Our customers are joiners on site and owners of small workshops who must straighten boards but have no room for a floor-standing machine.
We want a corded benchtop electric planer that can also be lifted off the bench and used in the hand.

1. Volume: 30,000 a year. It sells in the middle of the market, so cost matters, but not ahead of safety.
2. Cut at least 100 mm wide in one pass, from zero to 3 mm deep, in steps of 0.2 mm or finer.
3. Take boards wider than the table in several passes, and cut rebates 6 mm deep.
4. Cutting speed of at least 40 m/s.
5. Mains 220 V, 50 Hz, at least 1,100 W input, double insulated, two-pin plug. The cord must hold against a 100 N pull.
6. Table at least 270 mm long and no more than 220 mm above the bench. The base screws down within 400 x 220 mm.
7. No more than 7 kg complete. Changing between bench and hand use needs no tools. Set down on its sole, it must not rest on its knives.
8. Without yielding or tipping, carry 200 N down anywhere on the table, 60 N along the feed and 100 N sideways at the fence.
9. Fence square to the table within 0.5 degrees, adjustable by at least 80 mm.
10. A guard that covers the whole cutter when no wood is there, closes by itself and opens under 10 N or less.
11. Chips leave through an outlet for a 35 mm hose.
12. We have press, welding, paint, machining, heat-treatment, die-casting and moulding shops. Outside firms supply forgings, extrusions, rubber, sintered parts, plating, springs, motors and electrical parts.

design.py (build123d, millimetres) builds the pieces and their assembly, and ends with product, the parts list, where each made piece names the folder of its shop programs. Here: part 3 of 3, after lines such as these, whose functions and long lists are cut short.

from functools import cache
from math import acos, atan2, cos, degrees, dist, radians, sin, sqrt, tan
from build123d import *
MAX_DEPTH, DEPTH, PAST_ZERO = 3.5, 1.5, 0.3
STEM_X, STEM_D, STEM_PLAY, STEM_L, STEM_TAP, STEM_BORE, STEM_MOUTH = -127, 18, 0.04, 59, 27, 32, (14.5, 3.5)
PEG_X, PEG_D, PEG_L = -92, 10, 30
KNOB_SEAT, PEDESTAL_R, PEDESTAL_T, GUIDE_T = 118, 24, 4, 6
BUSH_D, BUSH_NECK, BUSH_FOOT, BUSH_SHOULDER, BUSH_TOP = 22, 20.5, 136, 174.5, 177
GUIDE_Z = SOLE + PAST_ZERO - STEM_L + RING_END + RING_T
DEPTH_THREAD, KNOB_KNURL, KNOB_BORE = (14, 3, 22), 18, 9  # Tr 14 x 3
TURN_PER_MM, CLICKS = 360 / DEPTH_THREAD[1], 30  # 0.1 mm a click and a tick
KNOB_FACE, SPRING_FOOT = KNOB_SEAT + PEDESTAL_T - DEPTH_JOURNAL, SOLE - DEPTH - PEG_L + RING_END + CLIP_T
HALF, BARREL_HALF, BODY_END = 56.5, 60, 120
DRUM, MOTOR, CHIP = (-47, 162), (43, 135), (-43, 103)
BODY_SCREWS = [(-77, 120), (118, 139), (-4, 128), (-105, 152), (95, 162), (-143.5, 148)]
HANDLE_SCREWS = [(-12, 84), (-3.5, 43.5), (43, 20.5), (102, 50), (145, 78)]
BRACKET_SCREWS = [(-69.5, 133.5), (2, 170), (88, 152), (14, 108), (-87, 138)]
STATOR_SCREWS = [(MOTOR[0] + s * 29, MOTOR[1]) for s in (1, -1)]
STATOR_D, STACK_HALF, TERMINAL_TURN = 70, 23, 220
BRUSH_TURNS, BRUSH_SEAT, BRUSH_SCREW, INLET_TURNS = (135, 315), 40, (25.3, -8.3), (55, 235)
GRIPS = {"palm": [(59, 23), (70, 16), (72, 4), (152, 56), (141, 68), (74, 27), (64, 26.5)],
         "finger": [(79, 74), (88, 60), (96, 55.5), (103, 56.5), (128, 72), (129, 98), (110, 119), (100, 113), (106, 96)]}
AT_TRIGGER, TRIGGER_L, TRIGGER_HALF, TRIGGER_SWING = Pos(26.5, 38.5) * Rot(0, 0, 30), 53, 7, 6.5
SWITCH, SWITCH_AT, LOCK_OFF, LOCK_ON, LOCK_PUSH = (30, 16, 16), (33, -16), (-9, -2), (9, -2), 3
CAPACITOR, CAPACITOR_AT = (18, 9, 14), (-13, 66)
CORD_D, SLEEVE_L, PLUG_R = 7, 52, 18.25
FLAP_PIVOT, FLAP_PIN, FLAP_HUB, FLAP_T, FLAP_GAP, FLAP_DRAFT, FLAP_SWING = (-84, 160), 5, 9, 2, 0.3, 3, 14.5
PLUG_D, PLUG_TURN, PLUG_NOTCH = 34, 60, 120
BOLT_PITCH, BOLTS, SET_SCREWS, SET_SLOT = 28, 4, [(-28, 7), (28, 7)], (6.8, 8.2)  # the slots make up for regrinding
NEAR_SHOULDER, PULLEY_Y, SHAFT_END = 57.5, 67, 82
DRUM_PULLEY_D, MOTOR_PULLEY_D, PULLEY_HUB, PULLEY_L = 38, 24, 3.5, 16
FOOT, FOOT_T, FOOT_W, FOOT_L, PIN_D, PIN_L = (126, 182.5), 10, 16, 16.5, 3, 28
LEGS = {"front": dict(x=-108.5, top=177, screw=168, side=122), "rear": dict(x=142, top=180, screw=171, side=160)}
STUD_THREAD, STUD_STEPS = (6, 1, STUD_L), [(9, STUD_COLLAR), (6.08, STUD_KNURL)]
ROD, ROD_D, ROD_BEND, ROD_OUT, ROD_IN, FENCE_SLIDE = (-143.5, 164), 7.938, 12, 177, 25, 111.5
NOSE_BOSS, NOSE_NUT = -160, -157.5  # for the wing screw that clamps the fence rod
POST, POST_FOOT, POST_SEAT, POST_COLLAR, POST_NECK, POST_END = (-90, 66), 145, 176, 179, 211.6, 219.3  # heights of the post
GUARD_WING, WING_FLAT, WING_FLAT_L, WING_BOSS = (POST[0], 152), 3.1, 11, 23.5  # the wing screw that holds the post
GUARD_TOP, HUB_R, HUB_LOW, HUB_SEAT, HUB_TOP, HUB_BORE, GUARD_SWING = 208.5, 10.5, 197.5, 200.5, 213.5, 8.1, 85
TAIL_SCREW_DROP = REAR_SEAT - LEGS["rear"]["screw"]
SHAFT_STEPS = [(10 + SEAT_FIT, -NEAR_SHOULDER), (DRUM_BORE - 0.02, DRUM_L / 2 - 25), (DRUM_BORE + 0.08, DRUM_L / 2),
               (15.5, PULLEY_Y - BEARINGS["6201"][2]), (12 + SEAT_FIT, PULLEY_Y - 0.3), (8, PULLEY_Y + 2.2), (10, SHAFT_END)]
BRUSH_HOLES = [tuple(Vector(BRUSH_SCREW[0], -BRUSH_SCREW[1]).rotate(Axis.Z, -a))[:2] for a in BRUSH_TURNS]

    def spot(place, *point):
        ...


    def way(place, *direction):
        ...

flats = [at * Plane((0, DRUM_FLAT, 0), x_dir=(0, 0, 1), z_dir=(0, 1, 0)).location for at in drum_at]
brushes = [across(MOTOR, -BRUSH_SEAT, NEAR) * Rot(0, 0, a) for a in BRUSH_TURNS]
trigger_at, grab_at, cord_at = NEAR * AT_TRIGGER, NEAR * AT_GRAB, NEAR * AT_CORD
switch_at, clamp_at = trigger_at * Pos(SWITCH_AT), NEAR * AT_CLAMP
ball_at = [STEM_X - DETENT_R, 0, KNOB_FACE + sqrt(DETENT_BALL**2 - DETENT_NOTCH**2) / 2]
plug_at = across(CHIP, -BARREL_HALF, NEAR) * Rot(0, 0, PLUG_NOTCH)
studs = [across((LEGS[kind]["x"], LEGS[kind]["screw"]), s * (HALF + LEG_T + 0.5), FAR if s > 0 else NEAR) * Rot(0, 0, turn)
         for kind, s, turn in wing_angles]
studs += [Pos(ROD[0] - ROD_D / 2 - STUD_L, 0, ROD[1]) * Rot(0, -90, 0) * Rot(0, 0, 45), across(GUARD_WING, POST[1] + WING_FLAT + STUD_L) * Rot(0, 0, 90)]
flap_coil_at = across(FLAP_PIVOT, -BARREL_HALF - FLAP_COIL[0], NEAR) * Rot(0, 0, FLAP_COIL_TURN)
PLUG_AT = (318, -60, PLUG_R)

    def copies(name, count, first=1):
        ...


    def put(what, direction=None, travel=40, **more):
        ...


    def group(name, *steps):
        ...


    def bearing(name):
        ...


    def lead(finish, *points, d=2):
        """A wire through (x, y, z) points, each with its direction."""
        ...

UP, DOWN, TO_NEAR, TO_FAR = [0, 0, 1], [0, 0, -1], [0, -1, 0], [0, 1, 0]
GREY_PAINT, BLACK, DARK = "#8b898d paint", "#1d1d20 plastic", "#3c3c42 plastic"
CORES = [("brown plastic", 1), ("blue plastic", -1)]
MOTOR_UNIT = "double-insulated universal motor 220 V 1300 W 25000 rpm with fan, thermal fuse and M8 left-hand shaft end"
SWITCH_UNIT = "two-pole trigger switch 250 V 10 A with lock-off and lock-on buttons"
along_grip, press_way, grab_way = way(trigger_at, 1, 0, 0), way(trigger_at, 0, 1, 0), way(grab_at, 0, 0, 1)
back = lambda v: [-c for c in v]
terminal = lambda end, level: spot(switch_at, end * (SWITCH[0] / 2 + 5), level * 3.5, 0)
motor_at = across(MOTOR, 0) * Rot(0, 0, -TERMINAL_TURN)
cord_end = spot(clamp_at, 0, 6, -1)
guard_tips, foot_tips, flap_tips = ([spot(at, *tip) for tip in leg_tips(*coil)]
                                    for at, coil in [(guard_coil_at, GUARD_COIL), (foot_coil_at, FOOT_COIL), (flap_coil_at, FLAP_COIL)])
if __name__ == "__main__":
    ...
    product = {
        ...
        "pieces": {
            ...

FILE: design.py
            "Stator": {"bought": MOTOR_UNIT, "finish": "steel", "material": "steel", "grams": 900,
                       "threads": [{"male": False, "d": d, "pitch": pitch, "from": [*at, -z], "to": [*at, depth - z]} for places, d, pitch, z, depth in
                                   [([(x - MOTOR[0], 0) for x, _ in STATOR_SCREWS], 4, 0.7, STACK_HALF, 12), (BRUSH_HOLES, 3, 0.5, BRUSH_SEAT, 8)]
                                   for at in places]},
            "Armature": {"bought": MOTOR_UNIT, "finish": "copper", "material": "steel", "grams": 650,
                         "threads": [{"male": True, "d": 8, "pitch": 1.25, "left": True, "from": [0, 0, SHAFT_END], "to": [0, 0, PULLEY_Y]}]},
            "Belt": {"bought": "elastic ribbed belt 4 PJ 280", "finish": "black rubber", "material": "rubber", "grams": 9},  # stretched by 2%
            **{name: {"bought": SWITCH_UNIT, "finish": BLACK, "material": "PA6", "grams": grams}
               for name, grams in [("Switch", 16), ("Switch plunger", 1), ("Lock-off button", 1), ("Lock button", 1)]},
            "Capacitor": {"bought": "suppression capacitor X2 220 nF 275 V", "finish": "yellow plastic", "material": "PP", "grams": 3},
            # Class II: no earth, and the socket's 16 A breaker guards the cord
            "Plug": {"bought": "mains plug CEE 7/17 250 V 16 A on cord 2 x 1.0 mm2", "finish": BLACK, "material": "PVC", "grams": 35},
        },
        "bodies": {
            "frame": [],
            "armature": ["Armature-1", "Motor pulley-1", "Bearing 608 inner-1", "Bearing 6200 inner-1"],
            "drum": ["Drum-1", "Drum shaft-1", "Drum pulley-1", "Bearing 6000 inner-1", "Bearing 6201 inner-1",
                     *copies("Knife", 2), *copies("Setting plate", 2), *copies("Setting screw", 4),
                     *copies("Clamp plate", 2), *copies("Knife bolt", 2 * BOLTS)],
            "front shoe": ["Front shoe-1", "Stop ring-1", "Spring clip-1"], "detent ball": ["Detent ball-1"],
            "knob": ["Depth knob-1", "Knob cap-1", "Depth screw-1"],
            "guard post": ["Guard post-1", "Guard spring-1", "Guard key-1", "Guard washer-1", "Guard nut-1"], "guard screw": ["Wing stud-6", "Wing knob-6"],
            "guard": ["Guard-1"], "foot": ["Parking foot-1"], "rebate cover": ["Rebate cover-1"], "trigger": ["Trigger-1"],
            "plunger": ["Switch plunger-1"], "lock-off button": ["Lock-off button-1"], "lock button": ["Lock button-1"],
            "fence": ["Fence rod-1", "Fence plate-1"], "fence screw": ["Wing stud-5", "Wing knob-5"],
        },
        "joins": [
            *[[f"{side} {name} grip-1", shell, "overmould"] for name in GRIPS for side, shell in [("Near", "Handle cover-1"), ("Far", "Far housing-1")]],
            # Straight knurls, whose crests stand 0.15 above the sizes drawn
            *[[f"Wing knob-{k}", f"Wing stud-{k}", "press"] for k in range(1, 7)], ["Depth knob-1", "Depth screw-1", "press"],
            ["Drum-1", "Drum shaft-1", "press"],
            ["Wing insert-1", "Near housing-1", "press"], ["Wing insert-2", "Far housing-1", "press"],  # heat-set
            *[[f"Bearing {name} inner-1", shaft, "press"] for name, shaft in
              [("608", "Armature-1"), ("6200", "Armature-1"), ("6000", "Drum shaft-1"), ("6201", "Drum shaft-1")]],
            *[[f"Bearing {name} outer-1", "Near housing-1", "press"] for name in ("608", "6000")],
            *[[what, f"{side} housing-1", "clamp"] for what in ("Guide bush-1", "Detent-1") for side in ("Near", "Far")],
            ["Stop ring-1", "Front shoe-1", "snap"], ["Spring clip-1", "Front shoe-1", "snap"],
            ["Plug seal-1", "Outlet plug-1", "press"], ["Plug seal-1", "Near housing-1", "press"], ["Chip deflector-1", "Outlet plug-1", "weld"],
            ["Knob cap-1", "Depth knob-1", "weld"], ["Front handle cap-1", "Front handle-1", "weld"],  # ultrasonic, on a ridge left undrawn
            ["Fence plate-1", "Fence rod-1", "weld"],  # MIG
        ],
        "joints": [
            {"name": "motor", "type": "hinge", "on": "frame", "moves": "armature", "at": [MOTOR[0], 0, MOTOR[1]], "axis": TO_NEAR},
            {"name": "drum", "type": "hinge", "on": "frame", "moves": "drum", "at": [DRUM[0], 0, DRUM[1]], "axis": TO_NEAR},
            {"name": "depth", "type": "slide", "on": "frame", "moves": "front shoe", "at": [STEM_X, 0, GUIDE_Z], "axis": UP,
             "range": [DEPTH - MAX_DEPTH, DEPTH + PAST_ZERO]},
            {"name": "depth knob", "type": "hinge", "on": "frame", "moves": "knob", "at": [STEM_X, 0, KNOB_SEAT], "axis": UP,
             "range": [-(DEPTH + PAST_ZERO) * TURN_PER_MM, (MAX_DEPTH - DEPTH) * TURN_PER_MM], "holds_by": ["Detent ball-1", "Depth knob-1"]},
            {"name": "detent", "type": "slide", "on": "frame", "moves": "detent ball", "at": ball_at, "axis": UP, "range": [-0.15, 0.8]},
            {"name": "guard screw", "type": "screw", "on": "frame", "moves": "guard screw", "at": spot(studs[5], 0, 0, 0), "axis": TO_NEAR,
             "pitch": 1, "range": [360 * (POST[1] + WING_FLAT - HALF - WING_BOSS), 0], "comes_out": True},
            {"name": "guard post", "type": "turn-slide", "on": "frame", "moves": "guard post", "at": [*POST, POST_SEAT], "axis": UP,
             "range": {"slide": [0, POST_SEAT - POST_FOOT], "turn": [-GUARD_SWING, 0]}, "after": {"guard screw": -540}, "comes_out": True,
             "holds_by": ["Wing stud-6", "Guard post-1"]},
            {"name": "guard", "type": "hinge", "on": "guard post", "moves": "guard", "at": [*POST, GUARD_TOP], "axis": UP, "range": [0, GUARD_SWING]},
            {"name": "foot", "type": "hinge", "on": "frame", "moves": "foot", "at": [FOOT[0], 0, FOOT[1]], "axis": TO_FAR, "range": [0, 90]},
            {"name": "rebate cover", "type": "hinge", "on": "frame", "moves": "rebate cover", "at": spot(flap_coil_at, 0, 0, 0), "axis": TO_FAR,
             "range": [0, FLAP_SWING]},
            {"name": "trigger", "type": "hinge", "on": "frame", "moves": "trigger", "at": spot(trigger_at, 0, 0, 0), "axis": TO_FAR,
             "range": [0, TRIGGER_SWING], "after": {"lock-off": LOCK_PUSH}},
            {"name": "plunger", "type": "slide", "on": "frame", "moves": "plunger", "at": spot(switch_at, 0, 0, 0), "axis": press_way,
             "range": [-4.2, 0], "after": {"lock-off": LOCK_PUSH}},
            {"name": "lock-off", "type": "slide", "on": "frame", "moves": "lock-off button", "at": spot(switch_at, *LOCK_OFF, 0), "axis": TO_NEAR,
             "range": [0, LOCK_PUSH]},
            {"name": "lock", "type": "slide", "on": "frame", "moves": "lock button", "at": spot(switch_at, *LOCK_ON, 0), "axis": TO_NEAR,
             "range": [0, LOCK_PUSH], "after": {"lock-off": LOCK_PUSH, "trigger": TRIGGER_SWING}},
            {"name": "fence screw", "type": "screw", "on": "frame", "moves": "fence screw", "at": [NOSE_BOSS, 0, ROD[1]], "axis": [1, 0, 0],
             "pitch": 1, "range": [360 * (NOSE_NUT - ROD[0] + ROD_D / 2), 0], "comes_out": True},
            {"name": "fence", "type": "slide", "on": "frame", "moves": "fence", "at": [ROD[0], 0, ROD[1]], "axis": TO_FAR,
             "range": [5 - ROD_IN, FENCE_SLIDE], "after": {"fence screw": -180}, "comes_out": True, "holds_by": ["Wing stud-5", "Fence rod-1"]},
        ],
        "stops": [
            {"joint": "depth", "at": DEPTH + PAST_ZERO, "between": ["Stop ring-1", "Near housing-1"]},
            {"joint": "depth", "at": DEPTH - MAX_DEPTH, "between": ["Front shoe-1", "Depth screw-1"]},
            {"joint": "fence", "at": FENCE_SLIDE, "between": ["Fence rod-1", "Near housing-1"]},
            {"joint": "guard post.slide", "at": 0, "between": ["Guard post-1", "Bearing bracket-1"]},
            *[{"joint": "guard", "at": at, "between": ["Guard-1", "Guard key-1"]} for at in (0, GUARD_SWING)],
            {"joint": "foot", "at": 0, "between": ["Parking foot-1", "Rear shoe-1"]},
            {"joint": "foot", "at": 90, "between": ["Parking foot-1", "Tail bracket-1"]},
            {"joint": "rebate cover", "at": 0, "between": ["Rebate cover-1", "Side cover-1"]},
            {"joint": "rebate cover", "at": FLAP_SWING, "between": ["Rebate cover-1", "Near housing-1"]},
            {"joint": "trigger", "at": 0, "between": ["Trigger-1", "Far housing-1"]},
            {"joint": "trigger", "at": TRIGGER_SWING, "between": ["Trigger-1", "Far housing-1"]},
        ],
        "couples": [
            {"follows": "drum", "drive": "motor", "between": ["Drum pulley-1", "Motor pulley-1"], "belt": "Belt-1"},
            {"follows": "depth", "drive": "depth knob", "ratio": -1 / TURN_PER_MM, "between": ["Front shoe-1", "Depth screw-1"]},
        ],
        "followers": [{"joint": "plunger", "between": ["Switch plunger-1", "Trigger-1"], "toward": 1},
                      {"joint": "detent", "between": ["Detent ball-1", "Depth knob-1"], "toward": -1}],
        "springs": [
            {"copy": "Depth spring-1", "from": ["front shoe", [PEG_X, 0, SPRING_FOOT]], "to": ["frame", [PEG_X, 0, BUSH_SHOULDER]]},
            {"copy": "Trigger spring-1", "from": ["frame", spot(switch_at, 0, SWITCH[1] / 2, 0)], "to": ["trigger", spot(trigger_at, SWITCH_AT[0], 0, 0)]},
            {"copy": "Guard spring-1", "from": ["guard post", guard_tips[0]], "to": ["guard", guard_tips[1]]},
            {"copy": "Foot spring-1", "from": ["foot", foot_tips[0]], "to": ["frame", foot_tips[1]]},
            {"copy": "Rebate spring-1", "from": ["rebate cover", flap_tips[0]], "to": ["frame", flap_tips[1]]},
        ],
        "cables": [
            lead("black rubber", (cord_end, way(clamp_at, 0, -1, 0)), (spot(cord_at, 0, 0, -8), way(cord_at, 0, 0, 1)),
                 (spot(cord_at, 0, 0, SLEEVE_L), way(cord_at, 0, 0, 1)), ((211, 0, 151), (1, 0, -0.5)), ((243, 0, 108), (0.45, 0, -1)),
                 ((272, 0, 64), (0.6, -0.1, -1)), (PLUG_AT, (1, 0, 0)), d=CORD_D - 0.4),
            *[lead(colour, (cord_end, back(along_grip)), (terminal(1, s), back(along_grip))) for colour, s in CORES],
            *[lead(colour, (terminal(-1, s), back(along_grip)), ((29, s, 29.5), (-1, 0, 0.4)), ((10, s, 45), (-0.5, 0, 1)), ((-3, s * 1.1, 78), (-0.4, 0, 1)),
                   ((-12, s * 1.1, 103), UP), (spot(motor_at, 39, 0, s * 3), way(motor_at, -1, 0, 0))) for colour, s in CORES],
            *[lead(colour, (terminal(-1, s), back(along_grip)), ((29, s * 3, 30.5), (-1, 0, 0.4)), ((9, s * 3, 46), (-0.5, 0, 1)),
                   ((CAPACITOR_AT[0] + CAPACITOR[0] / 2, s * 2, CAPACITOR_AT[1]), (-1, 0, 0)), d=1.2) for colour, s in CORES],
        ],
        "order": [
            *[group(f"knife {k + 1}", put(f"Knife-{k + 1}"), put(f"Setting plate-{k + 1}", way(at, 0, 0, 1)),
                    put(copies("Setting screw", 2, 1 + 2 * k), way(at, 0, 0, 1))) for k, at in enumerate(flats)],
            # The finished drum's dynamic balancing is left out
            group("drum", put("Drum-1"), put("Drum shaft-1", TO_FAR, 140),
                  *[put(what, way(at, 0, 0, 1)) for k, at in enumerate(flats)
                    for what in (f"@knife {k + 1}", f"Clamp plate-{k + 1}", copies("Knife bolt", BOLTS, 1 + k * BOLTS))],
                  put(bearing("6000"), TO_NEAR), put(bearing("6201"), TO_FAR)),
            group("motor", put(["Stator-1", "Armature-1"]), put(bearing("608"), TO_NEAR), put(bearing("6200"), TO_FAR)),
            group("near side", put("Near housing-1"), put("Wing insert-1", TO_NEAR),
                  put(["Drum O-ring-1", "Motor O-ring-1"], TO_FAR, 90), put("@motor", TO_FAR, 130),
                  put(copies("Stator washer", 2), TO_NEAR, 60), put(copies("Stator screw", 2), TO_NEAR, 60),
                  *[put(f"Brush holder-{k + 1}", path=[way(at, 3.3, 0, 0), [0, -40, 0]]) for k, at in enumerate(brushes)],
                  put(copies("Brush screw", 2), TO_NEAR)),
            group("front shoe", put("Front shoe-1"), put("Guide bush-1", DOWN, 60), put("Stop ring-1", DOWN), put("Depth screw-1", DOWN, 60),
                  put("Depth spring-1", DOWN), put("Spring clip-1", TO_NEAR)),
            group("switch", put(["Switch-1", "Switch plunger-1", "Lock-off button-1", "Lock button-1"]), put("Trigger spring-1", press_way)),
            group("side cover", put("Side cover-1"), put("Rebate cover-1", TO_FAR), put("Rebate spring-1", TO_FAR)),
            group("plug", put("Outlet plug-1"), put("Plug seal-1", TO_FAR), put("Chip deflector-1", TO_FAR)),
            # The grips are moulded on, not put on
            group("handle cover", put("Handle cover-1"), put(["Near palm grip-1", "Near finger grip-1"], TO_NEAR)),
            group("guard", put("Guard post-1"), *[put(f"{name}-1", UP, 50) for name in ("Guard spring", "Guard", "Guard key", "Guard washer", "Guard nut")]),
            group("knob", put("Depth knob-1"), put("Knob cap-1", DOWN)),
            group("front handle", put("Front handle-1"), put("Front handle cap-1", grab_way)),
            group("foot", put("Parking foot-1"), put("Foot spring-1", DOWN), put("Foot pin-1", TO_NEAR)),
            group("rear shoe", put("Rear shoe-1"), put("@foot", DOWN), put("Tail bracket-1", DOWN), put(copies("Tail screw", 2), UP)),
            *[group(f"wing screw {k + 1}", put(f"Wing stud-{k + 1}"), put(f"Wing knob-{k + 1}", way(at, 0, 0, 1))) for k, at in enumerate(studs)],
            group("fence", put("Fence rod-1"), put("Fence plate-1", UP)),
            group("planer", put("Far housing-1"), put(["Far palm grip-1", "Far finger grip-1"], TO_FAR, 90),
                  put("Wing insert-2", TO_FAR), put(["Fence nut-1", "Handle nut-1", "Capacitor-1", "Cord sleeve-1"], TO_NEAR, 70),
                  put("Cord clamp-1", TO_NEAR), put(copies("Clamp screw", 2), TO_NEAR), put("@switch", TO_NEAR), put("Trigger-1", TO_NEAR),
                  put("@front shoe", TO_NEAR, 80), put(["Detent-1", "Detent ball-1"], TO_NEAR, 70), put("@near side", TO_NEAR, 160),
                  put(copies("Housing screw", len(BODY_SCREWS)), TO_NEAR, 90), put("@handle cover", TO_NEAR, 90),
                  put(copies("Handle screw", len(HANDLE_SCREWS)), TO_NEAR, 90),
                  *[put(what, grab_way, 60) for what in ("@front handle", "Handle washer-1", "Handle bolt-1")],
                  put("@drum", TO_FAR, 160), put("Bearing bracket-1", TO_FAR),
                  put(copies("Bracket screw", len(BRACKET_SCREWS)), TO_FAR, 50), put(["Drum pulley-1", "Motor pulley-1"], TO_FAR),
                  put("Belt-1", in_place="wound"),  # rolled on over the pulleys' rims
                  put("Belt cover-1", TO_FAR), put(copies("Belt cover screw", 2), TO_FAR),
                  put("@side cover", TO_NEAR), put(copies("Cover screw", 5), TO_NEAR),
                  put("@plug", TO_NEAR, 130, turn={"at": spot(plug_at, 0, 0, 0), "axis": TO_NEAR, "angle": -PLUG_TURN}),
                  put("@rear shoe", UP), put(copies("Sole screw", 4), UP),
                  put("Knob washer-1", DOWN, 120), put("@knob", path=[[0, 0, -20], [-90, 0, 0]])),
            put("Base-1"), put([*copies("Front leg", 2), *copies("Rear leg", 2)], UP), put(copies("Leg screw", 4), UP, 200),
            put(copies("Leg nut", 4), DOWN), put("@planer", UP, 200),
            *[put(what, way(at, 0, 0, 1)) for k, at in enumerate(studs[:4]) for what in (f"Wing washer-{k + 1}", f"@wing screw {k + 1}")],
            put("@fence", TO_NEAR, 130), put("@wing screw 5", [-1, 0, 0]), put("@guard", UP, 60), put("@wing screw 6", TO_FAR), put("Plug-1", UP),
        ],
        "show": [
            {"move": {"fence screw": -180, "guard screw": -540}, "seconds": 0.5}, {"move": {"fence": 60, "guard post.turn": -GUARD_SWING}, "seconds": 1},
            {"move": {"fence screw": 0, "guard screw": 0, "depth knob": TURN_PER_MM}, "seconds": 0.8},
            {"move": {"lock-off": LOCK_PUSH}, "seconds": 0.2}, {"move": {"trigger": TRIGGER_SWING}, "seconds": 0.3},
            {"move": {"lock": LOCK_PUSH}, "seconds": 0.2},
            {"move": {"motor": 1520, "guard": 55, "foot": 90}, "seconds": 2, "steady": True},
            {"move": {"motor": 2280, "guard": 0, "foot": 0}, "seconds": 1, "steady": True},
        ],
        "carries": [{"on": ["Rear shoe-1"], "newtons": 200}],
        "spec": {"volts": 220, "watts": 1300, "grams": 6300,
                 "loads": [{"on": "Front shoe-1", "newtons": 200, "way": DOWN}, {"on": "Rear shoe-1", "newtons": 60, "way": [1, 0, 0]},
                           {"joint": "depth knob", "newton_metres": 4}, {"joint": "drum", "newton_metres": 4}]},
    }
    thread = lambda male, d, pitch, start, end: {"male": male, "d": d, "pitch": pitch, "from": start, "to": end}
    for name, threads in {
        **{name: [thread(True, d, pitch, [0, 0, -length], [0, 0, -pitch])]
           for name, (d, pitch, length) in [("Wing stud", STUD_THREAD), ("Depth screw", DEPTH_THREAD)]},
        "Front shoe": [thread(False, *DEPTH_THREAD[:2], [STEM_X, 0, STEM_MOUTH[1] - STEM_L], [STEM_X, 0, STEM_TAP - STEM_L])],
        "Tail bracket": [thread(False, 6, 1, *[[LEGS["rear"]["x"], s * y, -TAIL_SCREW_DROP] for y in (HALF, HALF - 12.5)]) for s in (-1, 1)],
        "Bearing bracket": [thread(False, 6, 1, [*GUARD_WING, -WING_BOSS], [*GUARD_WING, HALF - POST[1] - 4])],
        "Guard post": [thread(True, 5, 0.8, [0, 0, POST_END], [0, 0, POST_NECK + 0.8])],
        "Drum shaft": [thread(True, 10, 1.5, [0, 0, SHAFT_END], [0, 0, SHAFT_STEPS[-2][1]])],
        "Drum pulley": [thread(False, 10, 1.5, [0, 0, 0], [0, 0, PULLEY_L])],
        "Motor pulley": [{**thread(False, 8, 1.25, [0, 0, 0], [0, 0, PULLEY_L]), "left": True}],
    }.items():
        product["pieces"][name]["threads"] = threads
